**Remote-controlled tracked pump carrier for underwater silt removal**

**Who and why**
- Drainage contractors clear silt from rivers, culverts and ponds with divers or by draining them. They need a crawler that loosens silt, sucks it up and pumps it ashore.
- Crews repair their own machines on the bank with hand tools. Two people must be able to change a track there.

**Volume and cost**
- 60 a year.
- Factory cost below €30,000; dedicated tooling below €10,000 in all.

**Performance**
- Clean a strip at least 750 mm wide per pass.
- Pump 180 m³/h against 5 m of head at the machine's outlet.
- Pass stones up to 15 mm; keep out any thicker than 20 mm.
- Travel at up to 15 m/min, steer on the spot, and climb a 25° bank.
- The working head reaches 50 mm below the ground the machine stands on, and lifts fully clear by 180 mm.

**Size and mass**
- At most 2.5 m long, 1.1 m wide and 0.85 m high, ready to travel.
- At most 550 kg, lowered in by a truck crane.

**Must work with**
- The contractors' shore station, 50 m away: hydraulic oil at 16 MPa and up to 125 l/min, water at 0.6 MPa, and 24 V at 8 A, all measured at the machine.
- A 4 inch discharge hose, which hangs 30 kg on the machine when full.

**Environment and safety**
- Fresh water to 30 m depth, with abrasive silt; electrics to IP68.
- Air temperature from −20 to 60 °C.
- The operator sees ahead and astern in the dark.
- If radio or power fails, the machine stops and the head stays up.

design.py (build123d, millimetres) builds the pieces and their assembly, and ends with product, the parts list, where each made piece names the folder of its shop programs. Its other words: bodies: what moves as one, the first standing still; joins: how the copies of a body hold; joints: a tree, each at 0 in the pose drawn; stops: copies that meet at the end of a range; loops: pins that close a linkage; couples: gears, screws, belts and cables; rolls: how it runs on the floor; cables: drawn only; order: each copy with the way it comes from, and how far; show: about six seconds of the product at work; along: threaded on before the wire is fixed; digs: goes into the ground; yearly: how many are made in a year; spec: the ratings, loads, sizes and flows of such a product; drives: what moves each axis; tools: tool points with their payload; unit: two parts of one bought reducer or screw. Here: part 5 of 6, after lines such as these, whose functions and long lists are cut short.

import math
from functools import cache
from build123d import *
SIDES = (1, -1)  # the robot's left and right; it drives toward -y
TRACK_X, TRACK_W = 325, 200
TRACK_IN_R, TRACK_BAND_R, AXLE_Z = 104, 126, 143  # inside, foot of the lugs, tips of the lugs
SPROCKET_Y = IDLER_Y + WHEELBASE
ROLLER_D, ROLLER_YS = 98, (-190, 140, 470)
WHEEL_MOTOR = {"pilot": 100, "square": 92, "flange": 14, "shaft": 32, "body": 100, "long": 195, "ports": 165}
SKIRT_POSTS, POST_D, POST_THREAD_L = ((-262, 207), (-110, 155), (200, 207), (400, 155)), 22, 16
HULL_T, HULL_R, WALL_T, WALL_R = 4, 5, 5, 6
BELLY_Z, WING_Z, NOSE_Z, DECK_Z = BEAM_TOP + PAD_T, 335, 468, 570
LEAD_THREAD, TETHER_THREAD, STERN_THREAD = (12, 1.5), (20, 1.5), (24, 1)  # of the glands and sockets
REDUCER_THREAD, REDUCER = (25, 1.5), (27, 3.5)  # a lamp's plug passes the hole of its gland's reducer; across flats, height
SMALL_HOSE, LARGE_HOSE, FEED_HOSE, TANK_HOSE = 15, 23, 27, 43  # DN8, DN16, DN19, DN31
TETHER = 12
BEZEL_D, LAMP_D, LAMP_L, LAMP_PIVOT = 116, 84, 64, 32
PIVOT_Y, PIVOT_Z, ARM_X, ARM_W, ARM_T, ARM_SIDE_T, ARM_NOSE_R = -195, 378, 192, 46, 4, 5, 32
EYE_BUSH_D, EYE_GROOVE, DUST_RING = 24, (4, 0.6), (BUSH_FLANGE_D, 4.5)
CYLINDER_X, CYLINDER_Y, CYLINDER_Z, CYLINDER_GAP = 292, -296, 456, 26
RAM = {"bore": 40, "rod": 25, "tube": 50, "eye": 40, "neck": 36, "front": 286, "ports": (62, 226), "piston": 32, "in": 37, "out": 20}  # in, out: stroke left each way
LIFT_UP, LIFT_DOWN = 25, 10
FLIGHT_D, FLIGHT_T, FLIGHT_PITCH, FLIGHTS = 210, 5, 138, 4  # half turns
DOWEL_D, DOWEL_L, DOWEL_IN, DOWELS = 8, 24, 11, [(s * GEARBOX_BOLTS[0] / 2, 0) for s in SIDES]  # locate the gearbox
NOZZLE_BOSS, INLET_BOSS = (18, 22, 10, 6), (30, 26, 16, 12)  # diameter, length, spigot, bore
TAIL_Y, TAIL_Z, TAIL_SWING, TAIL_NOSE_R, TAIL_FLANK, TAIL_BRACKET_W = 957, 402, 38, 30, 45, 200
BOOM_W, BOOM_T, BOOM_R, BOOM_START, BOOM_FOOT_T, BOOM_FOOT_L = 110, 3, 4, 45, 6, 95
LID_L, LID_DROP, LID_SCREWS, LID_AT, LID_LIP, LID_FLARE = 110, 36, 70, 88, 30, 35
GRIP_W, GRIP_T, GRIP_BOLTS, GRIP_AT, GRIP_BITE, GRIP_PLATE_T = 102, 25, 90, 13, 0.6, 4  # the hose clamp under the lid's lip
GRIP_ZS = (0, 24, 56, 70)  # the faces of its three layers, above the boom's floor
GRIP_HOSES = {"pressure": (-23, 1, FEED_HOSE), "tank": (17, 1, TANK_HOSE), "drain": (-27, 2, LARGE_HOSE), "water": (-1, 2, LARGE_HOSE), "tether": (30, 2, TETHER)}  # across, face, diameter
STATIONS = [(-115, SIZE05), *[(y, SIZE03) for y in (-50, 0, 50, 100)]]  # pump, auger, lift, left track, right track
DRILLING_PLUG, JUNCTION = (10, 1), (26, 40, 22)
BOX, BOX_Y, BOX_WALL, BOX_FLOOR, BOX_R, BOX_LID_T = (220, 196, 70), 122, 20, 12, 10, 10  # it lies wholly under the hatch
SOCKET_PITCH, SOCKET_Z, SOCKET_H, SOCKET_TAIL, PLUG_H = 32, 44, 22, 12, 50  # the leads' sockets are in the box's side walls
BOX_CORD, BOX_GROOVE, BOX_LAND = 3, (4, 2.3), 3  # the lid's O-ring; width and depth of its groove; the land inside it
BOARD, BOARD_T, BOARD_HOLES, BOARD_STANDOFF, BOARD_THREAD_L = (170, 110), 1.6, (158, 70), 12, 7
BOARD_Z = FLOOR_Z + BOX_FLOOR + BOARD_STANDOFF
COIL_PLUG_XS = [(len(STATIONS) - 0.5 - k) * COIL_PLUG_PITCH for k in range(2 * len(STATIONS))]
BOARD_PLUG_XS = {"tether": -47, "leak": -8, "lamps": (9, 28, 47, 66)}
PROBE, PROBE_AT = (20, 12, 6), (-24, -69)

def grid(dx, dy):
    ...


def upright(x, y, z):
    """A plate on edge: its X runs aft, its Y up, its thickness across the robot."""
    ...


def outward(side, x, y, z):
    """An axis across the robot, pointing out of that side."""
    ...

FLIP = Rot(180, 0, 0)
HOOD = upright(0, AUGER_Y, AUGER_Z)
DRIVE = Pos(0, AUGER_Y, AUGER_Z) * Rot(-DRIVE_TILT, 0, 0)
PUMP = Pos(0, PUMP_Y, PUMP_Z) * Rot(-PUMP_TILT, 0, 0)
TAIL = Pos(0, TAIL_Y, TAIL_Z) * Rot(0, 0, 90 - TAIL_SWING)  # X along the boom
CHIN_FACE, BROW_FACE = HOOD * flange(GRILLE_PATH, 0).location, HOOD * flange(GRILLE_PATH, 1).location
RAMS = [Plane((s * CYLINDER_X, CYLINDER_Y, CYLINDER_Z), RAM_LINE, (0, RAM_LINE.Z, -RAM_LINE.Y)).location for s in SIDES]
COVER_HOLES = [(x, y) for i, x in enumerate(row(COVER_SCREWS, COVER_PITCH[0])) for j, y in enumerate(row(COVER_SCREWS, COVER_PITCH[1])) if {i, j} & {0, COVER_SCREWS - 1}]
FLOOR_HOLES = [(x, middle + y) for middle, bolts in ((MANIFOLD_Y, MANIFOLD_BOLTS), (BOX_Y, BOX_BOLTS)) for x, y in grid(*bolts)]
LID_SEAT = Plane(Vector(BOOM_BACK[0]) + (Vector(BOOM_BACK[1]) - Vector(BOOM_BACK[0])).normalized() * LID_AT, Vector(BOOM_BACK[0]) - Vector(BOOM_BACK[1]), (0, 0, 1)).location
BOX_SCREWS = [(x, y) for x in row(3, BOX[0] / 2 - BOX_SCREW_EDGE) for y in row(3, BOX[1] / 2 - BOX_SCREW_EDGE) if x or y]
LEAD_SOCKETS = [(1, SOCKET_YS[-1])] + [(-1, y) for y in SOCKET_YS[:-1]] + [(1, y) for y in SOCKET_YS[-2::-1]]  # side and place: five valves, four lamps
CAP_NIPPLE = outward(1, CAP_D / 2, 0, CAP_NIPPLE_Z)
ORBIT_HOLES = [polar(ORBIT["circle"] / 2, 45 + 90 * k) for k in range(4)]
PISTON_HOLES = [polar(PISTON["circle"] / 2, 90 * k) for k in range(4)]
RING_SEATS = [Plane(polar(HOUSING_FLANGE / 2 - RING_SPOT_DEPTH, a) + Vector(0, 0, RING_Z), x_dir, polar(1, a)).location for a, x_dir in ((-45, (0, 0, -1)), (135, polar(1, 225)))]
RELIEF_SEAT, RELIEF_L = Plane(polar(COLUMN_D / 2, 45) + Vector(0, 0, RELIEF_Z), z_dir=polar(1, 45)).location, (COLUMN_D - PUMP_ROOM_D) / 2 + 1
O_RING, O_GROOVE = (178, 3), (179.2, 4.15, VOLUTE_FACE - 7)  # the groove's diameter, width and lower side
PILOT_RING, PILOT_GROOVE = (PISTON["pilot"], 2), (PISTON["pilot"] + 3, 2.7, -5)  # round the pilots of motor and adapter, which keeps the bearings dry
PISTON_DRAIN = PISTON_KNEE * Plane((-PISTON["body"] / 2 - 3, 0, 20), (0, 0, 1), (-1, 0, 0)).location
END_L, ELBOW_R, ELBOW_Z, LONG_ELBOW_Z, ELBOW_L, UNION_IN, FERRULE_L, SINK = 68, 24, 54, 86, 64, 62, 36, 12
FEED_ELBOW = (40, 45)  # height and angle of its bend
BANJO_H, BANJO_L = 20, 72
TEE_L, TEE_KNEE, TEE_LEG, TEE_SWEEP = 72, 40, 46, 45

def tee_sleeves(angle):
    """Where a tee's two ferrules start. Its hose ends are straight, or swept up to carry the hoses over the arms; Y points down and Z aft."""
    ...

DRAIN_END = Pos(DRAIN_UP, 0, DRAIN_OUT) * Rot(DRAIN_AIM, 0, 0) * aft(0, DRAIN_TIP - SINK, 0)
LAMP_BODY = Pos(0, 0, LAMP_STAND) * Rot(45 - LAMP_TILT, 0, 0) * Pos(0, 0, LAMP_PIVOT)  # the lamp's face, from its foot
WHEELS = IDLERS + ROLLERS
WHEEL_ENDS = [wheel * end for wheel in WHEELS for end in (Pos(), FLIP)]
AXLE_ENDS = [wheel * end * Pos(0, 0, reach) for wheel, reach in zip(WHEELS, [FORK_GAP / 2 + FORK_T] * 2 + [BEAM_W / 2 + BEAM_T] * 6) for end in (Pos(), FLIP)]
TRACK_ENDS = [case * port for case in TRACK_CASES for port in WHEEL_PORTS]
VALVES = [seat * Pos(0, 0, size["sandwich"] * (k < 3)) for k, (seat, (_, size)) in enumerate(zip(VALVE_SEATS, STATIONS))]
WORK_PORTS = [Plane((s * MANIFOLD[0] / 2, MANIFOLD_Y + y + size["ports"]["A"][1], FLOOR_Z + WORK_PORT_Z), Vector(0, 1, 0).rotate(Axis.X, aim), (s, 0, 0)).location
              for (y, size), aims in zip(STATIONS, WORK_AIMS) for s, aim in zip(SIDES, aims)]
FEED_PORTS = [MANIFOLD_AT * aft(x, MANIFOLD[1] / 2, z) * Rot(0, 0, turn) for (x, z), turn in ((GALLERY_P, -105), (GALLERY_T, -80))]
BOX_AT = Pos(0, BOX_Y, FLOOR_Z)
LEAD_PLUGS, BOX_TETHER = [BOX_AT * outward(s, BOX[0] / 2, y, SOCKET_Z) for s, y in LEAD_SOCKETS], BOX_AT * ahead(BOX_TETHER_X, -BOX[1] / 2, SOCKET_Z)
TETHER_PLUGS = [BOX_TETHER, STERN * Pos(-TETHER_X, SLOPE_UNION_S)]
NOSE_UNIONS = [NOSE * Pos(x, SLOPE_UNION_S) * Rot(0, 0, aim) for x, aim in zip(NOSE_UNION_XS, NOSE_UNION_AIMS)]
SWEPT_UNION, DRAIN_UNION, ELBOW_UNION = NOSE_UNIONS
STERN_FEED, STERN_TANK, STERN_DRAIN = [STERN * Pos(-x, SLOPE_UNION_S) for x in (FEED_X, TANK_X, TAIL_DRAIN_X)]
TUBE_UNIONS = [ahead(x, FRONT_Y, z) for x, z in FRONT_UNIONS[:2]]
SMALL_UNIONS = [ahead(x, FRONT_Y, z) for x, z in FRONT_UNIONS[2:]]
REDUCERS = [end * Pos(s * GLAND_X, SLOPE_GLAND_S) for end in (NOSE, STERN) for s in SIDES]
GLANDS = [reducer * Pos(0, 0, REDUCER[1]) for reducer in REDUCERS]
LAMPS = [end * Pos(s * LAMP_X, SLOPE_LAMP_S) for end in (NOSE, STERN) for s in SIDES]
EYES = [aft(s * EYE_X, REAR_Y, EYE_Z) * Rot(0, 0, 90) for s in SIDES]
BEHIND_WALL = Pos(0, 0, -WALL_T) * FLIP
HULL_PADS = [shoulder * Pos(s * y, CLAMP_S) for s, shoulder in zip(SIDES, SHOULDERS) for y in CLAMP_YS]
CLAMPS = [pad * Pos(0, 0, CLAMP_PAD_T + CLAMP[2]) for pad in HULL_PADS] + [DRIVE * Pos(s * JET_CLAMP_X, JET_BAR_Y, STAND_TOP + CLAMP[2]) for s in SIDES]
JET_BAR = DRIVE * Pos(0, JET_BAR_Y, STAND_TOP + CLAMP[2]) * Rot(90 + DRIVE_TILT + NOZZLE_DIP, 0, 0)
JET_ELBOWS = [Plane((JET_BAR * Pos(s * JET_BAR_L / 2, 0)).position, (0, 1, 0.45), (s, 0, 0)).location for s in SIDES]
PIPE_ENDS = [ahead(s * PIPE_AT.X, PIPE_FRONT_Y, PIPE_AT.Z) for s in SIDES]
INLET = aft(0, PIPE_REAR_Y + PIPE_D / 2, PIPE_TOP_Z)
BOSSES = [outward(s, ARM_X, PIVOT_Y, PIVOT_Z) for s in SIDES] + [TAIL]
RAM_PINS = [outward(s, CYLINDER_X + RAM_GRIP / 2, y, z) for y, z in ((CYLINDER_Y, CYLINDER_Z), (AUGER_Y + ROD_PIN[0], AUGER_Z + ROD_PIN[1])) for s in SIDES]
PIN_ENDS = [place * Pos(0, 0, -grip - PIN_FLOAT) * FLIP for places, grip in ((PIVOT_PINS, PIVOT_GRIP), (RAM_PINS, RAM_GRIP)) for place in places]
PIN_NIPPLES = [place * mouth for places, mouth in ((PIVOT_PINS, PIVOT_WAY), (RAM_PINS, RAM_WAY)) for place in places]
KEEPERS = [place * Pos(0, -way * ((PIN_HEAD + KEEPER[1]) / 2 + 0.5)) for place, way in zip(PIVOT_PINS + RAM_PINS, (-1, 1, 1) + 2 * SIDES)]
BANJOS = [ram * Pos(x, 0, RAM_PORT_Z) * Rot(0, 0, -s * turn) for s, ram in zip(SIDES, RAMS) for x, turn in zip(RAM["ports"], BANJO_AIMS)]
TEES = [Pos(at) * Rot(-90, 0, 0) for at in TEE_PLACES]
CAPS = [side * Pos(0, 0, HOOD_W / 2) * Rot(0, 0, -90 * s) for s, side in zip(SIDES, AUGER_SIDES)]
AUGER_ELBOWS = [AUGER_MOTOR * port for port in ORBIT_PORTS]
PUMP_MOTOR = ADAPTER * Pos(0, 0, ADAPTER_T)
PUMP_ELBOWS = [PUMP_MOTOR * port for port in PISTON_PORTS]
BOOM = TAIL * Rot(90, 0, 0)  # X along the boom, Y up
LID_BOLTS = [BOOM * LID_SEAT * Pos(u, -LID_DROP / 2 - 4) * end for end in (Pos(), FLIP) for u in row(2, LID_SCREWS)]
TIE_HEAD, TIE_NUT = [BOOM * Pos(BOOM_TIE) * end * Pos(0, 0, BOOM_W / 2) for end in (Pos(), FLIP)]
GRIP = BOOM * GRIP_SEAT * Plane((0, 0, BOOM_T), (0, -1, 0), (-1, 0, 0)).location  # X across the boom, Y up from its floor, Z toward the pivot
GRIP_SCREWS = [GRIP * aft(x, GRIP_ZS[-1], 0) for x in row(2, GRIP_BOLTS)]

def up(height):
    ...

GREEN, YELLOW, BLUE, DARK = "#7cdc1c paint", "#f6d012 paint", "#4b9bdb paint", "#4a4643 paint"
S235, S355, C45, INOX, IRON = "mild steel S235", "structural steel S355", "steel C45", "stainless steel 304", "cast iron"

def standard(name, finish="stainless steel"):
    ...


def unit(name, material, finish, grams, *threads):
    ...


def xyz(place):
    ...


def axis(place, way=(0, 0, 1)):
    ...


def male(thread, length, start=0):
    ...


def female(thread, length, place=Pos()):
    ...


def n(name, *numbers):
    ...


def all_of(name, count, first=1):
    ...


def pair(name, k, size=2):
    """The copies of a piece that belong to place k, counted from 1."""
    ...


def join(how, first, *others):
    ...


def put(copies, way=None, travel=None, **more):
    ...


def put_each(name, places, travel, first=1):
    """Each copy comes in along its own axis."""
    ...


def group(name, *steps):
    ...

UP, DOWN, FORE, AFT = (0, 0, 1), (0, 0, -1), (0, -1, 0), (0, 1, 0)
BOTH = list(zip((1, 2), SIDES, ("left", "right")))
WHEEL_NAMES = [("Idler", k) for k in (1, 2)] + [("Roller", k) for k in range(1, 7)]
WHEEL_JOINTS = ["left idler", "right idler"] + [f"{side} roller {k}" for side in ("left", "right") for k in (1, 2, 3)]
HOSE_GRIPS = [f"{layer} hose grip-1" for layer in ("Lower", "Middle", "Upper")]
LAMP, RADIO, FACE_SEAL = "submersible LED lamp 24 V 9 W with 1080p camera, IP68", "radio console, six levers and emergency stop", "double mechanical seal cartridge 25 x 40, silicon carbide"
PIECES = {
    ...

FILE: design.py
    "Gland reducer": unit("cable gland reducer M25x1.5 to M12x1.5", "brass", GREEN, 30, male(REDUCER_THREAD, 7), female(LEAD_THREAD, REDUCER[1] + 7, up(REDUCER[1]))),
    "Stern socket": unit("wet-mate rear-mounted bulkhead socket M24x1 with potted cable, keyed, 2 contacts of 20 A and 10 of 2 A, 70 bar", "stainless steel", "stainless steel", 110, male(STERN_THREAD, WALL_T, -SOCKET_H)),
    "Stern socket nut": unit("bulkhead lock nut M24x1", "stainless steel", "stainless steel", 15, female(STERN_THREAD, 6, up(6))),
    **{name: piece for kind, thread, contacts, grams in (("Lead", LEAD_THREAD, "4 contacts of 5 A", 30), ("Tether", TETHER_THREAD, "2 contacts of 20 A and 10 of 2 A", 80)) for name, piece in {
        f"{kind} socket": unit(f"wet-mate bulkhead socket M{thread[0]}x{thread[1]} with O-ring and potted leads, keyed, {contacts}, 70 bar", "stainless steel", "stainless steel", grams, male(thread, SOCKET_TAIL),
                               {**male((thread[0] + 4, 1), 0), "from": [0, 0, SOCKET_H], "to": [0, 0, 7]}),
        f"{kind} plug": unit(f"wet-mate cable plug with locking sleeve, keyed, {contacts}, 70 bar", "POM", "black plastic", grams, female((thread[0] + 4, 1), SOCKET_H - 9, up(9) * FLIP))}.items()},
    "Eye bolt": unit("eye bolt DIN580 M12, 340 kg, stainless A2", "stainless steel", "stainless steel", 170, male((12, 1.75), 20.5)),
    "Lifting ring": unit("ring bolt M6 with 70 mm ring", "stainless steel", "stainless steel", 70, male((6, 1), 9)),
    "Leak probe": unit("self-adhesive water leak probe, two electrodes", "ABS", "black plastic", 3),
    "Board standoff": unit("male-female hexagon standoff M3 x 12 + 6, 5.5 across flats", "stainless steel", "stainless steel", 2, male((3, 0.5), 6), female((3, 0.5), 7, up(BOARD_STANDOFF))),
    "Lamp bracket": unit(LAMP, "stainless steel", "stainless steel", 110, male((8, 1.25), 18)),
    "Lamp housing": unit(LAMP, "stainless steel", "stainless steel", 620),
    "Lamp lenses": unit(LAMP, "glass", "#dfe8e4 plastic", 50),
    "Lamp mask": unit(LAMP, "PC", "#1c261e plastic", 20),
    "Console case": unit(RADIO, "PA6", "#ff6a12 plastic", 1300),
    "Console panel": unit(RADIO, "aluminium", "aluminium", 400),
    "Console guard": unit(RADIO, "PA6", "#55585c plastic", 90),
    "Console levers": unit(RADIO, "PA6", "black plastic", 250),
    "Console stop button": unit(RADIO, "PA6", "#c0281e plastic", 30),
    "Console strap": unit(RADIO, "fabric", "#23261f fabric", 60),
    **{f"{wheel} bearing {ring} ring": standard(f"BEARING {size}", "steel") for wheel, size in (("Idler", 6204), ("Roller", 6004)) for ring in ("inner", "outer")},
    **{f"Auger bearing {ring} ring": unit("stainless self-aligning ball bearing S1205, 25 x 52 x 15, rings and balls of 440C", "stainless steel 440C", "stainless steel", grams) for ring, grams in (("inner", 45), ("outer", 95))},
    **{f"Pump bearing {ring} ring": unit("ball bearing 6305-2RS, 25 x 62 x 17, greased for life", "bearing steel", "steel", grams) for ring, grams in (("inner", 70), ("outer", 160))},
    "Idler circlip": {**unit("bore circlip DIN 472 47 x 1.75, groove 49.5 x 1.85", "spring steel", "blackened steel", 6), "flexible": True},
    "Roller circlip": {**unit("bore circlip DIN 472 42 x 1.75, groove 44.5 x 1.85", "spring steel", "blackened steel", 5), "flexible": True},
    "Pump circlip": {**unit("bore circlip DIN 472 62 x 2, groove 65 x 2.15", "spring steel", "blackened steel", 8), "flexible": True},
    "Idler seal": unit("pressure-proof rotary shaft seal 20 x 47 x 7, 10 bar, with dust lip, nbr", "rubber", "black rubber", 17),
    "Roller seal": unit("pressure-proof rotary shaft seal 20 x 42 x 7, 10 bar, with dust lip, nbr", "rubber", "black rubber", 14),  # the rooms behind the lip seals are full of grease, and are purged after each dive
    "Auger seal": unit("pressure-proof rotary shaft seal 30 x 52 x 7, 10 bar, with dust lip, nbr", "rubber", "black rubber", 20),
    "Housing O-ring": standard(f"ORING {O_RING[0]}x{O_RING[1]}", "black rubber"),
    "Pilot O-ring": standard(f"ORING {PILOT_RING[0]}x{PILOT_RING[1]}", "black rubber"),
    "Pivot O-ring": standard(f"ORING {DUST_RING[0]}x{DUST_RING[1]}", "black rubber"),  # rolled off the boss into the gap at each ear: it keeps sand out and lets spent grease by
    "Box O-ring": unit(f"O-ring 215 x {BOX_CORD}, NBR 70", "rubber NBR", "black rubber", 6),
    "Sprocket key": unit("parallel key DIN6885 A 10 x 8 x 50, steel C45", C45, "steel", 30),
    "Impeller key": unit("parallel key DIN6885 A 6 x 6 x 28, steel C45", C45, "steel", 7),
    "Pump key": unit("parallel key DIN6885 A 8 x 7 x 25, steel C45", C45, "steel", 10),
    "Pump motor key": unit("parallel key DIN6885 A 8 x 7 x 32, steel C45", C45, "steel", 13),
    "Gearbox dowel": standard(f"ISO2338 {DOWEL_D}x{DOWEL_L}"),
    "Skirt screw": standard("ISO7380 M8x16, thread lock", GREEN),
    "Cover screw": standard("ISO7380 M8x20", "blackened steel"),

    "Grille screw": standard("ISO4017 M8x12, thread lock", "blackened steel"),
    "Gearbox screw": standard("ISO4017 M10x120, thread lock", GREEN),
    "Auger motor screw": standard("ISO4017 M10x25, thread lock", "blackened steel"),
    **{name: standard(size, "blackened steel") for name, size in {
        "Cap screw": "ISO4762 M8x25, thread lock", "Housing screw": "ISO4762 M8x25, A4-80, thread lock", "Pump motor screw": "ISO4762 M10x45, A4-80, thread lock", "Pin nut": "ISO7040 M16, A2", "Pin washer": "ISO7089 M16, A2"}.items()},
    **{name: standard(size) for name, size in {
        "Board screw": "ISO4762 M3x6, thread lock", "Axle screw": "ISO4017 M10x25, thread lock", "Adjuster screw": "ISO4017 M10x20, thread lock", "Cross bolt": "ISO4017 M10x75, A4-80", "Cross bolt nut": "ISO7040 M10",
        "Valve screw": "ISO4762 M5x50, A4-80", "Stack screw": "ISO4762 M5x90, A4-80", "Pump valve screw": "ISO4762 M6x120, A4-80", "Clamp screw": "ISO4017 M6x45, thread lock", "Lamp nut": "ISO7040 M8",
        "Impeller screw": "ISO4017 M8x20, A4-80, thread lock", "Seat screw": "ISO4017 M8x20, A4-80, thread lock", "Outlet screw": "ISO4762 M8x20, A4-80, thread lock", "Box screw": "ISO4762 M6x20, A4-80",
        "Floor washer": "ISO7089 M8", "Floor screw": "ISO4017 M8x20, A4-80, thread lock", "Hull screw": "ISO4762 M12x35, A4-80, thread lock",
        "Bar clamp screw": "ISO4017 M6x60", "Bar clamp nut": "ISO7040 M6", "Grip screw": "ISO4017 M6x90", "Grip nut": "ISO7040 M6"}.items()},
    **{name: standard(size, "zinc steel") for name, size in {
        "Track motor screw": "ISO4762 M12x30, thread lock", "Sprocket screw": "ISO4017 M12x25, thread lock", "Lid screw": "ISO4017 M6x16", "Lid nut": "ISO7040 M6",
        "Boom tie bolt": "ISO4017 M6x120", "Boom tie nut": "ISO7040 M6"}.items()},
}

BODIES = {
    "frame": ["Hull tub-1"],
    **{f"{side} sprocket": [f"{name}-{k}" for name in ("Track motor shaft", "Sprocket key", "Sprocket hub", "Sprocket", "Sprocket washer", "Sprocket screw")] for k, _, side in BOTH},
    **{joint: n(name, m) + pair(f"{name} bearing outer ring", m) + pair(f"{name} circlip", m) + pair(f"{name} seal", m) for joint, (name, m) in zip(WHEEL_JOINTS, WHEEL_NAMES)},
    "head": [copy for name, count in {
        "Hood shell": 1, "Hood doubler": 2, "Hood end": 2, "Rod ear": 4, "Grille bar": 2, "Grille tab": 4, "Grille": 1, "Grille screw": 20, "Arm side": 4, "Arm top": 2, "Arm underside": 2, "Pivot boss": 2, "Pivot bush": 4, "Pivot O-ring": 4,
        "Gearbox plate": 1, "Gearbox shim": 1, "Gearbox dowel": 2, "Gearbox": 1, "Gearbox screw": 4, "Auger bearing outer ring": 2, "Auger seal": 2, "Auger cap": 2, "Grease nipple": 2, "Cap screw": 8, "Motor stand": 1, "Stand plate": 1, "Auger motor": 1,
        "Auger motor screw": 4, "Small hose elbow": 2, "Jet bar": 1, "Nozzle boss": 4, "Nozzle": 4, "Pipe hose elbow": 2, "Duct side": 2, "Duct floor": 1, "Pump seat": 1, "Seat gasket": 1, "Wear plate": 1,
        "Volute": 1, "Seat screw": 6, "Outlet gasket": 1, "Outlet flange": 1, "Outlet spigot": 1, "Outlet screw": 2, "Bearing housing": 1, "Relief plug": 1, "Housing O-ring": 1, "Motor adapter": 1, "Pilot O-ring": 2, "Housing screw": 6, "Pump bearing outer ring": 2,
        "Bearing spacer": 1, "Pump circlip": 1, "Pump seal": 1, "Pump motor": 1, "Pump motor screw": 4, "Lifting ring": 2, "Large hose elbow": 2, "Drain valve": 1}.items() for copy in all_of(name, count)]
    + n("Cylinder pin", 3, 4) + n("Pin grease nipple", 6, 7) + n("Pin washer", 6, 7) + n("Pin nut", 6, 7) + n("Pin keeper", 6, 7) + all_of("Clamp half", 4, 9) + n("Clamp plate", 5, 6) + all_of("Bar clamp screw", 4) + all_of("Bar clamp nut", 4),
    "auger": ["Gearbox output-1"] + [copy for name, count in {"Auger core": 2, "Auger drive hub": 2, "Auger hub": 2, "Right-hand flight": FLIGHTS, "Left-hand flight": FLIGHTS, "Auger journal": 2, "Cross bolt": 4, "Cross bolt nut": 4,
                                                              "Auger bearing inner ring": 2}.items() for copy in all_of(name, count)],
    "auger shaft": ["Gearbox input-1", "Auger coupling-1", "Auger motor shaft-1"],
    "impeller": ["Pump shaft-1", "Pump seal rotor-1", "Impeller-1", "Impeller washer-1", "Impeller screw-1", "Pump coupling-1", "Pump motor shaft-1", "Impeller key-1", "Pump key-1", "Pump motor key-1"] + all_of("Pump bearing inner ring", 2),
    **{f"{side} barrel": n("Cylinder barrel", k) + n("Eye bush", k) + pair("Banjo", k) + pair("Banjo bolt", k) for k, _, side in BOTH},
    **{f"{side} rod": n("Cylinder rod", k) + n("Eye bush", k + 2) for k, _, side in BOTH},
    "tail": ["Pivot boss-3", "Boom floor-1", "Boom lid-1", "Lid lip-1", "Boom spacer-1", "Boom tie bolt-1", "Boom tie nut-1", "Grip plate-1"] + pair("Pivot bush", 3) + pair("Pivot O-ring", 3) + all_of("Boom foot", 2) + all_of("Boom side", 2) + all_of("Lid screw", 4) + all_of("Lid nut", 4)
    + HOSE_GRIPS + [copy for name in ("Grip screw", "Grip nut") for copy in all_of(name, 2)],
}

JOINS = [  # carbon steel is MAG welded, the hood on a mandrel through its three registers; the stainless pipes are TIG welded
    *[j for k in (1, 2) for side in pair("Beam side", k) for j in join("weld", side, *pair("Beam web", k))],
    *[j for k in (1, 2) for j in join("weld", f"Beam end-{k}", *pair("Beam side", k), *pair("Beam web", k)) + join("weld", f"Motor gusset-{k}", f"Motor plate-{k}", "Cross member-2")],
    *[j for k in (1, 2) for j in join("weld", f"Beam side-{2 * k - 1}", f"Tension plate-{k}", f"Motor plate-{k}", *all_of("Cross member", 2)) + join("weld", f"Tension plate-{k}", *pair("Beam web", k))],
    *[j for k in (1, 2) for j in join("weld", f"Beam side-{2 * k}", *pair("Skirt post", k, len(SKIRT_POSTS))) + join("weld", f"Cross member-{k}", *n("Hull spacer", k, k + 2)) + join("weld", f"Sprocket hub-{k}", f"Sprocket-{k}")],
    *[j for k in (1, 2) for arm in pair("Fork arm", k) for j in join("weld", arm, f"Fork bridge-{k}", f"Fork yoke-{k}")],
    *[j for k in (1, 2) for j in join("weld", f"Beam web-{2 * k}", *pair("Track skid", k, len(ROLLER_YS)))],
    *[j for name, m in WHEEL_NAMES for j in join("press", f"{name} axle-{m}", *pair(f"{name} bearing inner ring", m)) + join("press", f"{name}-{m}", *pair(f"{name} bearing outer ring", m), *pair(f"{name} seal", m))],
    *join("weld", "Hull top-1", "Hatch frame-1", "Hull tub-1", "Front wall-1", "Rear wall-1", *all_of("Clamp pad", 4)),
    *join("weld", "Hull tub-1", "Front wall-1", "Rear wall-1", *all_of("Hull knee", 4)),
    *join("weld", "Wall rib-1", "Front wall-1", "Hull top-1"),
    *join("weld", "Front wall-1", *all_of("Arm ear", 4), *all_of("Cheek", 4), "Lifting lug-1"),
    *join("weld", "Rear wall-1", *all_of("Tail bracket", 2), *all_of("Hull pad", 2)),
    *[[ear, f"Pin keeper-{k}", "weld"] for k, ear in enumerate(n("Arm ear", 1, 3) + ["Tail bracket-2"] + n("Cheek", 2, 4) + n("Rod ear", 2, 4), 1)],
    *[j for k in (1, 2) for j in join("weld", f"Ear cap-{k}", *pair("Arm ear", k)) + join("weld", f"Cheek cap-{k}", *pair("Cheek", k))],
    *[j for k in (1, 2, 3) for j in join("press", f"Pivot boss-{k}", *pair("Pivot bush", k))],
    *[j for k in (1, 2) for j in join("press", f"Cylinder barrel-{k}", f"Eye bush-{k}") + join("press", f"Cylinder rod-{k}", f"Eye bush-{k + 2}")],
    *[j for foot in all_of("Boom foot", 2) for j in join("weld", foot, "Pivot boss-3", *all_of("Boom side", 2))],
    *join("weld", "Boom floor-1", *all_of("Boom side", 2)), *join("weld", "Boom lid-1", "Lid lip-1"),
    *[j for k in (1, 2) for side in pair("Arm side", k) for j in join("weld", side, f"Arm top-{k}", f"Arm underside-{k}", f"Pivot boss-{k}")],
    *[j for k in (1, 2) for j in join("weld", f"Hood doubler-{k}", *pair("Arm side", k), f"Arm top-{k}", f"Arm underside-{k}", *pair("Rod ear", k))],  # all round each foot
    *join("weld", "Hood shell-1", *all_of("Hood doubler", 2), *all_of("Hood end", 2), *all_of("Grille bar", 2), "Gearbox plate-1", "Motor stand-1", *all_of("Duct side", 2), "Pump seat-1"),
    *[j for k in (1, 2) for j in join("weld", f"Hood end-{k}", *n("Grille tab", 3 - k, 5 - k)) + join("weld", f"Duct side-{k}", "Duct floor-1", "Pump seat-1")],
    *join("weld", "Motor stand-1", "Stand plate-1"),
    *join("weld", "Auger core-1", "Auger drive hub-1", "Auger hub-1", *all_of("Right-hand flight", FLIGHTS)),
    *join("weld", "Auger core-2", "Auger drive hub-2", "Auger hub-2", *all_of("Left-hand flight", FLIGHTS)),
    *[j for k in (1, 2) for j in join("press", f"Auger journal-{k}", f"Auger bearing inner ring-{k}") + join("press", f"Auger cap-{k}", f"Auger seal-{k}") + join("press", f"Track motor shaft-{k}", f"Sprocket key-{k}")],
    *join("press", "Gearbox plate-1", *all_of("Gearbox dowel", 2)), *join("press", "Pump motor shaft-1", "Pump motor key-1"),
    *join("press", "Pump shaft-1", *all_of("Pump bearing inner ring", 2), "Impeller key-1", "Pump key-1", "Pump seal rotor-1"),
    *join("press", "Bearing housing-1", "Pump seal-1"),
    *join("weld", "Outlet flange-1", "Outlet spigot-1"),
    *join("weld", "Jet bar-1", *all_of("Nozzle boss", 4)), *join("crimp", "Jet bar-1", *all_of("Pipe hose elbow", 2)),  # cutting rings bite the tube, and their nuts can be undone
    *join("weld", "Water pipe-1", "Inlet boss-1"), *join("crimp", "Water pipe-1", *all_of("Pipe hose end", 2)),  # cutting rings again
    *join("clamp", "Water pipe-1", *all_of("Clamp half", 8)), *join("clamp", "Jet bar-1", *all_of("Clamp half", 4, 9)),
    *join("crimp", "Raising tube-1", "Tube union-1", "Hose tee-1"), *join("crimp", "Lowering tube-1", "Tube union-2", "Swept hose tee-1"),  # cutting rings again
    *join("glue", "Electronics box-1", "Leak probe-1"),
    *join("rests", "Console case-1", "Deck cover-1"),  # the operator takes it off before the dive
]

# The boom's sides meet the flanks of its upper bracket
TAIL_STOP = TAIL_FLANK + math.degrees(math.acos(TAIL_NOSE_R / math.hypot(BOOM_START, BOOM_W / 2)) - math.atan2(BOOM_W / 2, BOOM_START))


def hinge(name, on, place, **more):
    return {"name": name, "type": "hinge", "on": on, "moves": name, "at": xyz(place), "axis": axis(place), **more}


JOINTS = [
    *[hinge(f"{side} sprocket", "frame", upright(s * TRACK_X, SPROCKET_Y, AXLE_Z)) for _, s, side in BOTH],
    *[hinge(name, "frame", upright(*wheel.position)) for name, wheel in zip(WHEEL_JOINTS, WHEELS)],
    {**hinge("head", "frame", outward(-1, 0, PIVOT_Y, PIVOT_Z), range=[-LIFT_DOWN, LIFT_UP]), "name": "lift"},
    *[hinge(f"{side} barrel", "frame", outward(-1, -s * CYLINDER_X, CYLINDER_Y, CYLINDER_Z), range=[-13, 33]) for _, s, side in BOTH],
    *[{"name": f"{side} rod", "type": "slide", "on": f"{side} barrel", "moves": f"{side} rod", "at": xyz(ram), "axis": axis(ram, (1, 0, 0)), "range": [-RAM["in"], RAM["out"]]} for ram, (_, _, side) in zip(RAMS, BOTH)],
    hinge("auger", "head", HOOD), hinge("auger shaft", "head", DRIVE), hinge("impeller", "head", PUMP),
    hinge("tail", "frame", TAIL, range=[round(TAIL_SWING - TAIL_STOP, 1), round(TAIL_SWING + TAIL_STOP, 1)], holds_by="load"),
]


def wheel_steps(k):
    """The first bearing is pressed into the bare wheel by its outer ring, down to its circlip, and the axle into it over a tube under its inner ring.
    A flat sleeve presses the second on both rings at once, while hub and axle stand on a stepped anvil: no force passes through the balls."""
    (name, m), ends = WHEEL_NAMES[k - 1], WHEEL_ENDS[2 * k - 2:2 * k]
    first, second = [put([f"{name} bearing inner ring-{i}", f"{name} bearing outer ring-{i}"], ends[1], 50) for i in (2 * m - 1, 2 * m)]
    clips = put_each(f"{name} circlip", ends, 30, 2 * m - 1)
    return group(f"wheel {k}", put(f"{name}-{m}"), clips[0], first, put(f"{name} axle-{m}", ends[1], 80), second, clips[1], *put_each(f"{name} seal", ends, 25, 2 * m - 1))


def beam_steps(k, s):
    out = (s, 0, 0)
    return group(f"beam {k}", put(f"Beam side-{2 * k - 1}"), put(pair("Beam web", k), out, 100), put([f"Tension plate-{k}", f"Beam end-{k}"], out, 100), put(f"Beam side-{2 * k}", out, 30),
                 put(pair("Skirt post", k, len(SKIRT_POSTS)), out, 30), put(f"Motor plate-{k}", (-s, 0, 0), 30), put(pair("Track skid", k, len(ROLLER_YS)), UP, 20))


def axle_steps(w):
    return [put(f"Axle screw-{w}", AXLE_ENDS[2 * w - 2], 30), put(f"Grease screw-{w}", AXLE_ENDS[2 * w - 1], 30)]


def track_steps(k, s):
    out, inward, rollers = (s, 0, 0), (-s, 0, 0), range(3 * k, 3 * k + 3)
    return [
        *[step for w in rollers for step in (wheel_steps(w), put(f"@wheel {w}", DOWN, 90), put(pair("Axle shim", w - 2), DOWN, 40), *axle_steps(w))],
        group(f"fork {k}", put(f"Fork arm-{2 * k - 1}"), put([f"Fork bridge-{k}", f"Fork yoke-{k}"], out, 30), put(f"Fork arm-{2 * k}", out, 30), wheel_steps(k), put(f"@wheel {k}", FORE, 160), *axle_steps(k),
              put([f"Track adjuster-{k}", f"Adjuster rod-{k}"], AFT, 140)),
        put(f"@fork {k}", FORE, 350), put(f"Adjuster screw-{k}", inward, 25), put(f"Adjuster valve-{k}", out, 40),
        group(f"track motor {k}", put([f"Track motor-{k}", f"Track motor shaft-{k}"]), put(f"Sprocket key-{k}", AFT, 20)), put(f"@track motor {k}", inward, 90),
        *[put(name, path=[[-s * 40, 0, 0], [0, 0, 4 * s * y]]) for name, (_, y) in zip(pair("Track motor screw", k, 4), grid(WHEEL_MOTOR["square"], WHEEL_MOTOR["square"]))],
        group(f"sprocket {k}", put(f"Sprocket hub-{k}"), put(f"Sprocket-{k}", out, 50)), put(f"@sprocket {k}", out, 70), put(f"Sprocket washer-{k}", out, 20), put(f"Sprocket screw-{k}", out, 30),
        put(f"Rubber track-{k}", in_place="wound"),  # the endless track is laid on with the fork drawn back, then the adjuster is pumped up
        put(f"Skirt-{k}", out, 30), put(pair("Skirt screw", k, len(SKIRT_POSTS)), out, 20),
    ]


def arm_steps(k, s):
    out = (s, 0, 0)
    return group(f"arm {k}", put(f"Arm side-{2 * k - 1}"), put([f"Arm top-{k}", f"Arm underside-{k}"], out, 50), put(f"Arm side-{2 * k}", out, 30), put(f"Pivot boss-{k}", out, 60))


def auger_steps(k, s):
    flights = all_of("Right-hand flight" if s > 0 else "Left-hand flight", FLIGHTS)
    return group(f"half auger {k}", put(f"Auger core-{k}"), put(f"Auger drive hub-{k}", (-s, 0, 0), 30), put(f"Auger hub-{k}", (s, 0, 0), 30),
                 *[put(name, (0, 0, (-1) ** i), 120) for i, name in enumerate(flights)])


def clamp_steps(numbers, screw):
    return [step for i, k in enumerate(numbers, 1) for step in (put(f"Clamp half-{2 * k}", CLAMPS[k - 1], 30), put(f"Clamp plate-{k}", CLAMPS[k - 1], 20), put(pair(screw, i), CLAMPS[k - 1], 65))]


def bush_steps(k):
    return [step for name in ("Pivot bush", "Pivot O-ring") for step in put_each(name, [BOSSES[k - 1], BOSSES[k - 1] * FLIP], 26, 2 * k - 1)]


def shim_steps(k, way):
    return put(pair("Pivot shim", k), way, 70)


def pin_steps(*numbers):
    return [put(f"{name}-{k}", PIN_ENDS[k - 1], travel) for k in numbers for name, travel in (("Pin washer", 27), ("Pin nut", 24))]


def move(place, way):
    return [round(v, 2) for v in axis(place, way)]


def flange_steps(name, place, holes, length):
    """A motor's screws come in from the side, under its body."""
    return [put(f"{name}-{k}", path=[move(place, (0, 0, length + 1)), move(place, hole + Vector(0, 0, 30))]) for k, hole in enumerate(holes, 1)]


def hatch_steps(name, places, back):
    """What lies in the hull comes down through the hatch, across to its place and in along its axis."""
    steps = []
    for k, place in enumerate(places, 1):
        x, y, z = (place * up(back)).position
        across = [[min(max(x, -150), 150) - x, min(max(y, 60), 660) - y, 0]]
        steps += [put(f"{name}-{k}", path=[move(place, (0, 0, back)), *[way for way in across if any(way)], [0, 0, DECK_Z + 50 - z]])]
    return steps


def nut_steps(name, places, back):
    return hatch_steps(name, [place * BEHIND_WALL for place in places], back)


PUMP_UP, PUMP_DOWN, PUMP_SIDE = PUMP, PUMP * FLIP, (1, 0, 0)
DRIVE_FORE = DRIVE * Rot(90, 0, 0)

ORDER = [
    put(all_of("Cross member", 2)), put(all_of("Hull spacer", 4), UP, 30),
    *[step for k, s, _ in BOTH for step in (beam_steps(k, s), put(f"@beam {k}", (s, 0, 0), 60), put(f"Motor gusset-{k}", DOWN, 30))],
    *[step for k, s, _ in BOTH for step in track_steps(k, s)],
    group("hull", put("Hull top-1"), put("Hatch frame-1", DOWN, 260), group("tub", put("Hull tub-1"), put(all_of("Hull knee", 4), UP, 110)), put("@tub", DOWN, 30),
          group("front", put("Front wall-1"), put("Wall rib-1", AFT, 30), put("Lifting lug-1", FORE, 30)), put("@front", FORE, 120),
          group("rear", put("Rear wall-1"), put(all_of("Hull pad", 2), FORE, 30)), put("@rear", AFT, 120), put(all_of("Arm ear", 4), FORE, 30), put(all_of("Ear cap", 2), UP, 30), put(all_of("Cheek", 4), FORE, 60), put(all_of("Cheek cap", 2), UP, 30),
          put(all_of("Tail bracket", 2), AFT, 30), *put_each("Pin keeper", KEEPERS[:5], 20), *put_each("Clamp pad", HULL_PADS, 20)),
    put("@hull", UP, 120), put(all_of("Hull screw", 4), DOWN, 115), *hatch_steps("Small hose end", TRACK_ENDS, 90),
    put("Feed union-1", STERN_FEED, 65), *nut_steps("Feed union nut", [STERN_FEED], 60), put("Tank union-1", STERN_TANK, 65), *nut_steps("Tank union nut", [STERN_TANK], 60),
    *nut_steps("Stern socket", TETHER_PLUGS[1:], 60), put("Stern socket nut-1", TETHER_PLUGS[1], 25), *put_each("Gland reducer", REDUCERS, 12), *put_each("Cable gland", GLANDS, 12), *put_each("Eye bolt", EYES, 25),
    *[put([f"Lamp {part}-{k}" for part in ("bracket", "housing", "lenses", "mask")], lamp, 25) for k, lamp in enumerate(LAMPS, 1)], *nut_steps("Lamp nut", LAMPS, 40),
    group("electronics", put("Electronics box-1"), put("Anode-1", FORE, 15), put(all_of("Board standoff", 4), UP, 65), put("Leak probe-1", UP, 60), put("Driver board-1", UP, 50), put(all_of("Board screw", 4), UP, 50),
          *put_each("Lead socket", LEAD_PLUGS, 15), put("Tether socket-1", BOX_TETHER, 15),
          put("Box O-ring-1", UP, 10), put("Box lid-1", UP, 10), put(all_of("Box screw", len(BOX_SCREWS)), UP, 25)),
    put("@electronics", path=[[0, 0, 15], [0, 60, 0], [0, 0, 340]]),
    group("valve bank", put("Manifold-1"), put(all_of("Gallery plug", 2), FORE, 20), put(all_of("Drilling plug", 4), (1, 0, 0), 15), put("Anode-2", (-1, 0, 0), 15),
          *put_each("Large hose elbow", WORK_PORTS[:2], 20, 3), *put_each("Manifold elbow", WORK_PORTS[2:], 20), *put_each("Feed hose end", FEED_PORTS, 20),
          put(["Pump flow valve-1", "Auger relief valve-1", "Counterbalance valve-1"], UP, 20), put(["Pump valve-1", "Auger valve-1", "Lift valve-1", *all_of("Track valve", 2)], UP, 20),
          put(all_of("Valve screw", 8), UP, 55), put(all_of("Stack screw", 8), UP, 95), put(all_of("Pump valve screw", 4), UP, 125)),
    put("@valve bank", UP, 360), put(all_of("Floor washer", len(FLOOR_HOLES)), DOWN, 10), put(all_of("Floor screw", len(FLOOR_HOLES)), DOWN, 25),
    *hatch_steps("Lead plug", LEAD_PLUGS, 20), put("Tether plug-1", path=[[0, -20, 0], [0, 0, 90], [0, 100, 0], [0, 0, 320]]),
    group("head", put("Hood shell-1"), put("Gearbox plate-1", (1, 0, 0), 520), put(all_of("Hood doubler", 2), (0, 0.7, 0.7), 60), put("Grille bar-1", CHIN_FACE, 20), put("Grille bar-2", BROW_FACE, 20),
          *[step for k, s, _ in BOTH for step in (put(f"Hood end-{k}", (s, 0, 0), 30), put(n("Grille tab", 3 - k, 5 - k), (-s, 0, 0), 30))],
          put(all_of("Rod ear", 4), (0, 0.7, 0.7), 60), *put_each("Pin keeper", KEEPERS[5:], 20, 6), put("Motor stand-1", DRIVE, 80), put("Stand plate-1", DRIVE, 30),
          group("duct", put("Duct floor-1"), put("Duct side-1", (1, 0, 0), 20), put("Duct side-2", (-1, 0, 0), 20), put("Pump seat-1", PUMP_UP, 30)), put("@duct", AFT, 60),
          *[step for k, s, _ in BOTH for step in (arm_steps(k, s), put(f"@arm {k}", (0, 0.7, 0.7), 60))], *bush_steps(1), *bush_steps(2),
          group("auger", put(["Gearbox-1", "Gearbox output-1", "Gearbox input-1"]),
                *[step for k, s, _ in BOTH for step in (auger_steps(k, s), put(f"@half auger {k}", (s, 0, 0), 50), put(f"Cross bolt-{2 * k - 1}", UP, 110), put(f"Cross bolt nut-{2 * k - 1}", DOWN, 80))]),
          put(all_of("Gearbox dowel", 2), DRIVE_FORE, 300), put("Gearbox shim-1", DRIVE_FORE, 300), put("@auger", DRIVE_FORE, 300), put(all_of("Gearbox screw", 4), DRIVE_FORE, 240),
          *[step for k, s, _ in BOTH for step in (
              group(f"cap {k}", put(f"Auger journal-{k}"), put([f"Auger bearing inner ring-{k}", f"Auger bearing outer ring-{k}"], (s, 0, 0), 20), put(f"Auger cap-{k}", (s, 0, 0), 35), put(f"Auger seal-{k}", (-s, 0, 0), 85)),
              put(f"@cap {k}", (s, 0, 0), 90), put(pair("Cap screw", k, 4), (s, 0, 0), 30), put(f"Grease nipple-{k}", CAPS[k - 1] * CAP_NIPPLE, 10), put(f"Cross bolt-{2 * k}", path=[[0, 0, 76], [0, -260, 0]]),
              put(f"Cross bolt nut-{2 * k}", path=[[0, 0, -22], [0, -260, 0]]))],
          put("Auger coupling-1", DRIVE, 140), put(["Auger motor-1", "Auger motor shaft-1"], DRIVE, 60),
          *flange_steps("Auger motor screw", DRIVE, ORBIT_HOLES, 25), put(all_of("Small hose elbow", 2), (1, 0, 0), 15),
          put("Wear plate-1", PUMP_UP, 30), put(n("Seat screw", 5, 6), PUMP_DOWN, 25), put("Seat gasket-1", PUMP_UP, 30), put("Volute-1", PUMP_UP, 60), put(all_of("Seat screw", 4), PUMP_DOWN, 25),
          put("Outlet gasket-1", PUMP_UP, 20), group("outlet", put("Outlet flange-1"), put("Outlet spigot-1", PUMP_UP, 20)), put("@outlet", PUMP_UP, 20), put(all_of("Outlet screw", 2), PUMP_UP, 25),
          group("pump cartridge", put("Bearing housing-1"), put("Relief plug-1", PUMP * RELIEF_SEAT, 12),
                group("pump shaft", put("Pump shaft-1"), put(["Pump bearing inner ring-1", "Pump bearing outer ring-1"], PUMP_DOWN, 100), put("Bearing spacer-1", PUMP_UP, 70),
                      put(["Pump bearing inner ring-2", "Pump bearing outer ring-2"], PUMP_UP, 50), put("Pump key-1", PUMP_SIDE, 20)),
                put("@pump shaft", PUMP_UP, 210), put("Pump circlip-1", PUMP_UP, 85), put(["Pump seal-1", "Pump seal rotor-1"], PUMP_DOWN, 70), put("Impeller key-1", PUMP_SIDE, 20), put("Impeller-1", PUMP_DOWN, 40),
                put("Impeller washer-1", PUMP_DOWN, 50), put("Impeller screw-1", PUMP_DOWN, 50), put("Housing O-ring-1", PUMP_DOWN, 100), put("Pump coupling-1", PUMP_UP, 85), put("Pilot O-ring-1", PUMP_UP, 15)),
          put("@pump cartridge", PUMP_UP, 110), put(all_of("Housing screw", 6), PUMP_UP, 30), put("Motor adapter-1", PUMP_UP, 20), put("Pilot O-ring-2", PUMP_UP, 15),
          group("pump motor", put(["Pump motor-1", "Pump motor shaft-1"]), put("Pump motor key-1", PUMP_SIDE, 20)), put("@pump motor", PUMP_UP, 55), *flange_steps("Pump motor screw", PUMP, PISTON_HOLES, 45),
          *put_each("Lifting ring", [PUMP * seat for seat in RING_SEATS], 12), *put_each("Large hose elbow", PUMP_ELBOWS, 14), put("Drain valve-1", PUMP_MOTOR * PISTON_DRAIN, 14),
          put(n("Clamp half", 9, 11), DRIVE, 20),
          group("jet bar", put("Jet bar-1"), put(all_of("Nozzle boss", 4), JET_BAR, 15), put(all_of("Nozzle", 4), JET_BAR, 15), *put_each("Pipe hose elbow", JET_ELBOWS, 20)), put("@jet bar", DRIVE, 40), *clamp_steps((5, 6), "Bar clamp screw"),
          put(all_of("Bar clamp nut", 4), DRIVE * FLIP, 15),
          put("Grille-1", FORE, 60), put(all_of("Grille screw", 10), CHIN_FACE, 15), put(all_of("Grille screw", 10, 11), BROW_FACE, 15)),
    put("@head", FORE, 200), shim_steps(1, DOWN), shim_steps(2, DOWN), *[put(f"Pivot pin-{k}", path=[[-s * 108, 0, 0], [0, -40, 0], [0, 0, 380]]) for k, s, _ in BOTH], *pin_steps(1, 2),
    *[step for k, s, _ in BOTH for step in (group(f"cylinder {k}", put([f"Cylinder barrel-{k}", f"Cylinder rod-{k}"]), put(n("Eye bush", k, k + 2), (s, 0, 0), 30)), put(f"@cylinder {k}", path=[[0, -12, 34], [0, -90, 10]]))],
    *put_each("Cylinder pin", RAM_PINS, 75), *pin_steps(4, 5, 6, 7), *put_each("Banjo", BANJOS, 15), *put_each("Banjo bolt", BANJOS, 35),
    *put_each("Small union", SMALL_UNIONS, 65), *put_each("Tube union", TUBE_UNIONS, 65), *nut_steps("Small union nut", SMALL_UNIONS + TUBE_UNIONS, 60),
    put("Lowering tube-1", path=[[0, -14, 0], [50, 0, 0], [0, 0, 110], [0, 30, 30], [0, 0, 300]]), put("Swept hose tee-1", path=[[0, 0, 14], [0, 60, 0], [0, 0, 320]]),
    put("Raising tube-1", path=[[0, -14, 0], [0, 0, 50], [0, 30, 30], [0, 0, 320]]), put("Hose tee-1", UP, 300),
    put("Large union-1", STERN_DRAIN, 65), put("Swept union-1", SWEPT_UNION, 65), put("Elbow union-1", ELBOW_UNION, 65), put("Drain union-1", DRAIN_UNION, 65),
    *nut_steps("Large union nut", [*NOSE_UNIONS, STERN_DRAIN], 60),
    group("tail", put("Pivot boss-3"), put("Boom foot-1", DOWN, 20), put("Boom foot-2", UP, 20), put("Boom side-1", BOOM, 20), put("Boom floor-1", BOOM * FLIP, 60), put("Boom side-2", BOOM * FLIP, 20), *bush_steps(3)),
    put("@tail", axis(TAIL, (1, 0, 0)), 90), shim_steps(3, axis(TAIL, (0, 1, 0))), put("Pivot pin-3", UP, 108), *pin_steps(3), *put_each("Pin grease nipple", PIN_NIPPLES, 10), put("Tether plug-2", TETHER_PLUGS[1], 30),
    *[put(name, GRIP_SCREWS[0], 80) for name in HOSE_GRIPS], put("Grip plate-1", GRIP_SCREWS[0], 20), put(all_of("Grip screw", 2), GRIP_SCREWS[0], 95), put(all_of("Grip nut", 2), GRIP_SCREWS[0] * FLIP, 20),
    put("Boom spacer-1", UP, 40), put("Boom tie bolt-1", TIE_HEAD, 125), put("Boom tie nut-1", TIE_NUT, 15), group("boom lid", put("Boom lid-1"), put("Lid lip-1", UP, 20)),
    put("@boom lid", axis(BOOM * LID_SEAT, (0, 1, 0)), 45), *put_each("Lid screw", LID_BOLTS, 20), *[put(f"Lid nut-{k}", path=[move(bolt, (0, 0, -20)), move(BOOM * LID_SEAT, (-LID_L, 0, 0))]) for k, bolt in enumerate(LID_BOLTS, 1)],
    put("Cover gasket-1", UP, 20), put("Deck cover-1", UP, 20), put(all_of("Cover screw", len(COVER_HOLES)), UP, 25),
    group("water pipe", put("Water pipe-1"), put("Inlet boss-1", AFT, 15), put("Large hose end-1", AFT, 20), put(all_of("Pipe hose end", 2), FORE, 20),
          *[put(f"Clamp half-{2 * k - 1}", CLAMPS[k - 1] * FLIP, 20) for k in (1, 2, 3, 4)]),
    put("@water pipe", UP, 120), *clamp_steps((1, 2, 3, 4), "Clamp screw"),
    put(["Console case-1", "Console panel-1", "Console guard-1", "Console guard-2", "Console levers-1", "Console stop button-1", "Console strap-1"], UP, 50),
]

# Supply. Oil: 16 MPa at the stern and up to 125 l/min from the shore station, through the DN19 feed to the manifold. Its five stations:
#   pump, 85 l/min for 2400 rpm and 25 m at shut-off, free to run down: 65 N m takes 12.6 MPa at the motor, and 2.9 MPa are lost on board; auger, to 24 l/min for 120 rpm, relieved at 400 N m;
#   lift, metered in for 4 s a stroke and held by its counterbalance valves, with 7.5 MPa on the rod side as it sinks; if a hose bursts, the banjo bolts' restrictors let the head down slowly;
#   left and right track, to 6 l/min for 15 m/min.
#   The return is DN31 from the stern to the shore: 50 m take 0.2 MPa with warm VG46 and 0.5 MPa at 20 C.
#   The pump motor's case drains ashore by itself, DN16 all the way: 3.4 l/min take 0.7 bar warm and 2.1 bar at 20 C, on top of 2.6 bar of oil column at 30 m.
# Hoses: compact wire braid, DN8 for bends of 85, DN16 for 170 and DN19 for 200. Those that flex at the pump motor and in the boom are tight-bend hose, DN16 for 70 and DN19 for 80,
#   and the return is helix-wire hose SAE 100R4 for bends of 100. From stern to clamp, feed and return are 525 long and the drain 570: over the boom's whole swing they bend to 100, 115 and 90.
# Water: 0.6 MPa from shore to the pipe round the hull, and on to the four jets, 50 l/min in all; textile hose DN16 for bends of 90.
# 24 V rail: 8 A through the tether's two 2.5 mm2 cores, the sockets in the stern and in the box's wall, to the driver board and its 10 A fuse; the shore supply makes up the 0.7 ohm of 50 m.
#   Ten switches, each proof against a short, drive the ten 1.25 A valve coils, five at a time, all but the pump's by pulse width; one more drives the four 0.4 A lamps with their cameras.
#   Each valve and each lamp has one four-core lead, and its own socket in the box.
# 5 V rail: 0.2 A from the board's converter, for the controller, the RS-485 link and the input of the leak probe in the box.
# The tether also carries the RS-485 pair, and one video pair from each camera, which the board passes through.
# Stop: the console's button and the loss of radio open the safety relay ashore, which cuts the 24 V rail and dumps the oil; all spools spring to centre. The lift holds; on a bank the tracks creep until their motors get brakes.
END, INNER, BANJO_END = up(END_L - SINK), up(SINK - UNION_IN) * FLIP, Pos(BANJO_L - SINK, 0, BANJO_H / 2) * Rot(0, 90, 0)
TEE_ENDS = [[tee * sleeve * up(FERRULE_L - SINK) for sleeve in tee_sleeves(angle)] for tee, angle in zip(TEES, (0, TEE_SWEEP))]
VALVE_LEADS = [valve * up(size["body"][2] + JUNCTION[2]) for valve, (_, size) in zip(VALVES, STATIONS)]
LEAD, PIGTAIL, POWER_CORE, PROBE_LEAD, PIGTAIL_R, POWER_CORE_R = 6, 2.5, 3.6, 2, 11, 13
PLUG_END, PIGTAIL_END = up(PLUG_H), up(-SOCKET_TAIL) * FLIP


def elbow_end(rise=ELBOW_Z, angle=90):
    return up(rise) * Rot(0, angle, 0) * up(ELBOW_L - SINK)


def run(d, *stops):
    """A hose or cable. Each stop is a mouth (it leaves the first and enters the last), or a point on the way; (body, stop) where it isn't on the frame."""
    stops = [stop if isinstance(stop, tuple) and isinstance(stop[0], str) else ("frame", stop) for stop in stops]
    (first, start), (last, end) = stops[0], stops[-1]
    if d >= SMALL_HOSE:  # a hose lies straight in its ferrules
        stops = [stops[0], (first, start * up(SINK)), *stops[1:-1], (last, end * up(SINK) * FLIP), stops[-1]]
    points = [Vector(xyz(stop)) for _, stop in stops]
    ways = [Vector(axis(stop)) if isinstance(stop, Location) else Vector() for _, stop in stops]
    ways[-1] *= -1
    for k in [k for k, way in enumerate(ways) if not way.length] * 12:  # it runs through the points as a spline does
        before, after = points[k] - points[k - 1], points[k + 1] - points[k]
        ways[k] = ((before.normalized() * 3 - ways[k - 1]) * after.length + (after.normalized() * 3 - ways[k + 1]) * before.length).normalized()
    return {"d": d, "finish": "black rubber", "through": [[body, xyz(point), xyz(way)] for (body, _), point, way in zip(stops, points, ways)]}


def in_boom(name):
    """Two stops in the tail boom: at its clamp, and past its mouth, from where the line runs on ashore."""
    across, face, _ = GRIP_HOSES[name]
    groove = GRIP * Pos(across, GRIP_ZS[face]) * FLIP
    return ("tail", groove * up(-GRIP_T / 2)), ("tail", groove * up(GRIP_T + SINK) * FLIP)


def plug(x, side):
    """The mouth of a terminal on the board's front (-1) or rear (1) edge."""
    return Plane((x, BOX_Y + side * (BOARD[1] / 2 - 2), BOARD_Z + BOARD_T + 4), z_dir=(0, side, 0)).location


def through(place, inside, outside):
    """Two stops on a gland's axis: behind its wall and past its dome."""
    return place * up(-inside), place * up(outside)


def on(body, *points):
    return [(body, point) for point in points]


def sided(s, *points):
    return [(s * x, y, z) for x, y, z in points]

def pigtail(d, socket_, x, side, offset=0):
    """From a socket's tail out of the wall, across above the board, and round its edge down into a terminal."""
    tail, end = socket_ * Pos(offset, 0) * PIGTAIL_END, plug(x, side)
    mouth = tail * up(BOX_WALL - SOCKET_TAIL)
    hand, (_, y, z), near = math.copysign(1, mouth.position.X - x), end.position, side * (mouth.position.Y - end.position.Y) > 0
    over = [] if near else [(x + hand * min(2 * PIGTAIL_R, abs(mouth.position.X - x) / 2), y - side * PIGTAIL_R, z + 1.8 * PIGTAIL_R)]
    return run(d, tail, mouth, *over, Plane((x + hand * 0.7 * PIGTAIL_R, y + side * 1.3 * PIGTAIL_R, z + 0.7 * PIGTAIL_R), z_dir=(-hand, 0, -1)).location, end)


def supply_core(x, offset, straight):
    """From the tether's socket in an S to its terminal on the board's front edge."""
    tail, end = BOX_TETHER * Pos(offset) * PIGTAIL_END, plug(BOARD_PLUG_XS["tether"] + x, -1)
    x, y, z = end.position - tail.position
    across = Vector(x, 0, z).normalized()
    turn, first, last = (across + Vector(0, 1, 0)) * POWER_CORE_R, tail * up(straight), end * up(y - straight - 2 * POWER_CORE_R) * FLIP
    return run(POWER_CORE, tail, first, *[Plane(point, z_dir=across).location for point in (first.position + turn, last.position - turn)], last, end)


WORK_ENDS = [port * elbow_end(LONG_ELBOW_Z) for port in WORK_PORTS]
TRACK_WAYS = (((130, 519, 439), (115, 635, 455), (103, 718, 372)), ((-121, 508, 453), (-22, 606, 507), (78, 681, 416)),
              ((97, 561, 450), (1, 643, 471), (-79, 694, 386)), ((-147, 547, 439), (-148, 672, 475), (-115, 745, 372)))
OIL = [  # the pump motor's loops keep a bend of 70 from the head right down to right up
    run(LARGE_HOSE, *on("head", PUMP_ELBOWS[1] * elbow_end(LONG_ELBOW_Z), (-74, -312, 680), (-145, -296, 642)), (-157, -244, 581), SWEPT_UNION * elbow_end(*FEED_ELBOW)),
    run(LARGE_HOSE, *on("head", PUMP_ELBOWS[0] * elbow_end(LONG_ELBOW_Z), (181, -286, 623), (244, -240, 639)), (268, -168, 661), (237, -95, 665), (171, -63, 639), ELBOW_UNION * elbow_end()),
    run(LARGE_HOSE, *on("head", PUMP_MOTOR * PISTON_DRAIN * DRAIN_END, (-113, -290, 708), (-138, -250, 647)), (-99, -212, 590), DRAIN_UNION * elbow_end(*FEED_ELBOW)),
    run(SMALL_HOSE, *on("head", AUGER_ELBOWS[1] * elbow_end(), (134, -544, 577), (136, -385, 577)), (141, -304, 469), SMALL_UNIONS[0] * END),
    run(SMALL_HOSE, *on("head", AUGER_ELBOWS[0] * elbow_end(), (139, -526, 528), (155, -376, 515)), (144, -302, 408), SMALL_UNIONS[1] * END),
    *[run(SMALL_HOSE, *on(f"{side} barrel", BANJOS[2 * k - 1] * BANJO_END), *sided(s, (225, -422, 478), (216, -384, 510), (190, -300, 518), (142, -256, 480)), TEE_ENDS[0][k - 1]) for k, s, side in BOTH],
    *[run(SMALL_HOSE, *on(f"{side} barrel", BANJOS[2 * k - 2] * BANJO_END, *sided(s, (183, -300, 501))), *sided(s, (128, -291, 493)), TEE_ENDS[1][k - 1]) for k, s, side in BOTH],
    run(FEED_HOSE, STERN_FEED * END, (-39, 929, 599), (-2, 992, 598), *on("tail", (40, 1043, 572), (84, 1088, 535), (124, 1143, 503), (166, 1203, 494)), *in_boom("pressure")),
    run(TANK_HOSE, STERN_TANK * END, (59, 908, 613), (72, 976, 644), *on("tail", (93, 1050, 626), (116, 1093, 577), (148, 1122, 525), (205, 1186, 494)), *in_boom("tank")),
    run(LARGE_HOSE, STERN_DRAIN * END, (-98, 935, 610), (-51, 1016, 615), *on("tail", (8, 1070, 579), (71, 1114, 532), (119, 1173, 520), (157, 1206, 528)), *in_boom("drain")),
]
OIL_INSIDE = [
    run(FEED_HOSE, FEED_PORTS[0] * elbow_end(*FEED_ELBOW), (-39, 701, 384), STERN_FEED * INNER),
    run(FEED_HOSE, FEED_PORTS[1] * elbow_end(*FEED_ELBOW), (50, 703, 411), STERN_TANK * INNER),
    *[run(LARGE_HOSE, WORK_ENDS[k - 1], *sided(s, (131, 118, 371), (106, 35, 407)), NOSE_UNIONS[1 + s] * INNER) for k, s, _ in BOTH],
    run(SMALL_HOSE, WORK_ENDS[2], (142, 188, 389), (138, 56, 389), SMALL_UNIONS[1] * INNER),
    run(SMALL_HOSE, WORK_ENDS[3], (-162, 240, 431), (-100, 155, 524), (18, 108, 530), (101, 36, 467), SMALL_UNIONS[0] * INNER),
    run(SMALL_HOSE, WORK_ENDS[4], (100, 303, 446), (22, 225, 495), (-60, 138, 487), (-109, 37, 449), TUBE_UNIONS[0] * INNER),
    run(SMALL_HOSE, WORK_ENDS[5], (-144, 229, 426), (-139, 78, 405), TUBE_UNIONS[1] * INNER),
    *[run(SMALL_HOSE, port, *way, motor * END) for port, way, motor in zip(WORK_ENDS[6:], TRACK_WAYS, TRACK_ENDS)],  # B and A of one valve to the left motor, of the other to the right
    run(LARGE_HOSE, NOSE_UNIONS[1] * INNER, (-32, 138, 411), (-70, 264, 461), (-103, 435, 454), (-109, 587, 408), STERN_DRAIN * INNER),
]
WATER = [  # the jet bar's hoses have 442 free; they span 433 with the head right down, and bend to 100 with it right up
    *[run(LARGE_HOSE, PIPE_ENDS[k - 1] * END, *sided(s, (309, -433, 550)), *on("head", *sided(s, (339, -535, 559), (393, -593, 532), (434, -640, 498)), JET_ELBOWS[k - 1] * elbow_end())) for k, s, _ in BOTH],
    run(LARGE_HOSE, INLET * up(INLET_BOSS[1]) * END, (1, 858, 621), (15, 935, 643), *on("tail", (35, 1016, 633), (63, 1082, 590), (107, 1132, 541), (172, 1187, 520)), *in_boom("water")),
]
VALVE_WAYS = (((50, 267, 528), (143, 222, 459), (185, 194, 372)), ((-41, 329, 506), (-134, 158, 480), (-186, 74, 373)), ((-45, 366, 490), (-165, 233, 468), (-190, 110, 372)),
              ((-44, 427, 475), (-122, 386, 484), (-172, 258, 436), (-186, 148, 378)), ((-40, 481, 470), (-132, 446, 470), (-176, 318, 405), (-187, 187, 374)))
LAMP_WAYS = ((3, [(184, 45, 352), (141, 32, 394)]), (2, [(187, 85, 359), (119, 65, 437), (-68, 50, 520)]),
             (0, [(193, 176, 344), (148, 294, 480), (-16, 487, 541), (-166, 645, 485)]), (1, [(189, 139, 377), (183, 281, 457), (181, 480, 472), (155, 660, 458)]))
LAMP_PLUGS, LAMP_LOOP = LEAD_PLUGS[len(STATIONS):], ((2, -1, 68), (34, 36, 80), (59, 34, 36))
WIRING = [
    run(TETHER, TETHER_PLUGS[1] * PLUG_END, (115, 889, 616), (117, 942, 668), *on("tail", (122, 1022, 669), (134, 1076, 615), (162, 1104, 552), (211, 1167, 520)), *in_boom("tether")),
    run(TETHER, BOX_TETHER * PLUG_END, (-39, -80, 327), (-68, -11, 410), (-40, 184, 522), (19, 467, 529), (99, 679, 466), TETHER_PLUGS[1] * up(-WALL_T) * PIGTAIL_END),
    *[supply_core(*core) for core in ((-28, (-4, -1), 1), (-23, (0, 2), 6), (5, (4, -3), 6))],  # two cores, and the signal pairs
    *[run(LEAD, lead, *way, plug_ * PLUG_END) for lead, way, plug_ in zip(VALVE_LEADS, VALVE_WAYS, LEAD_PLUGS)],
    *[pigtail(PIGTAIL, LEAD_PLUGS[k // 2], x, 1, 2 * (-1) ** k * LEAD_SOCKETS[k // 2][0]) for k, x in enumerate(COIL_PLUG_XS)],
    *[run(LEAD, LAMP_PLUGS[k] * PLUG_END, *way, *through(entry, 25, 25), *[(entry * Pos(p)).position for p in sided(s, *LAMP_LOOP)], lamp * LAMP_BODY * up(-LAMP_L - 10) * FLIP)
      for (k, way), entry, lamp, s in zip(LAMP_WAYS, GLANDS, LAMPS, 2 * SIDES)],
    *[pigtail(PIGTAIL, socket_, x, -1) for socket_, x in zip(LAMP_PLUGS, BOARD_PLUG_XS["lamps"])],
    run(PROBE_LEAD, plug(BOARD_PLUG_XS["leak"], -1), BOX_AT * Pos(*PROBE_AT, BOX_FLOOR + PROBE[2])),
]
CABLES = OIL + OIL_INSIDE + WATER + WIRING
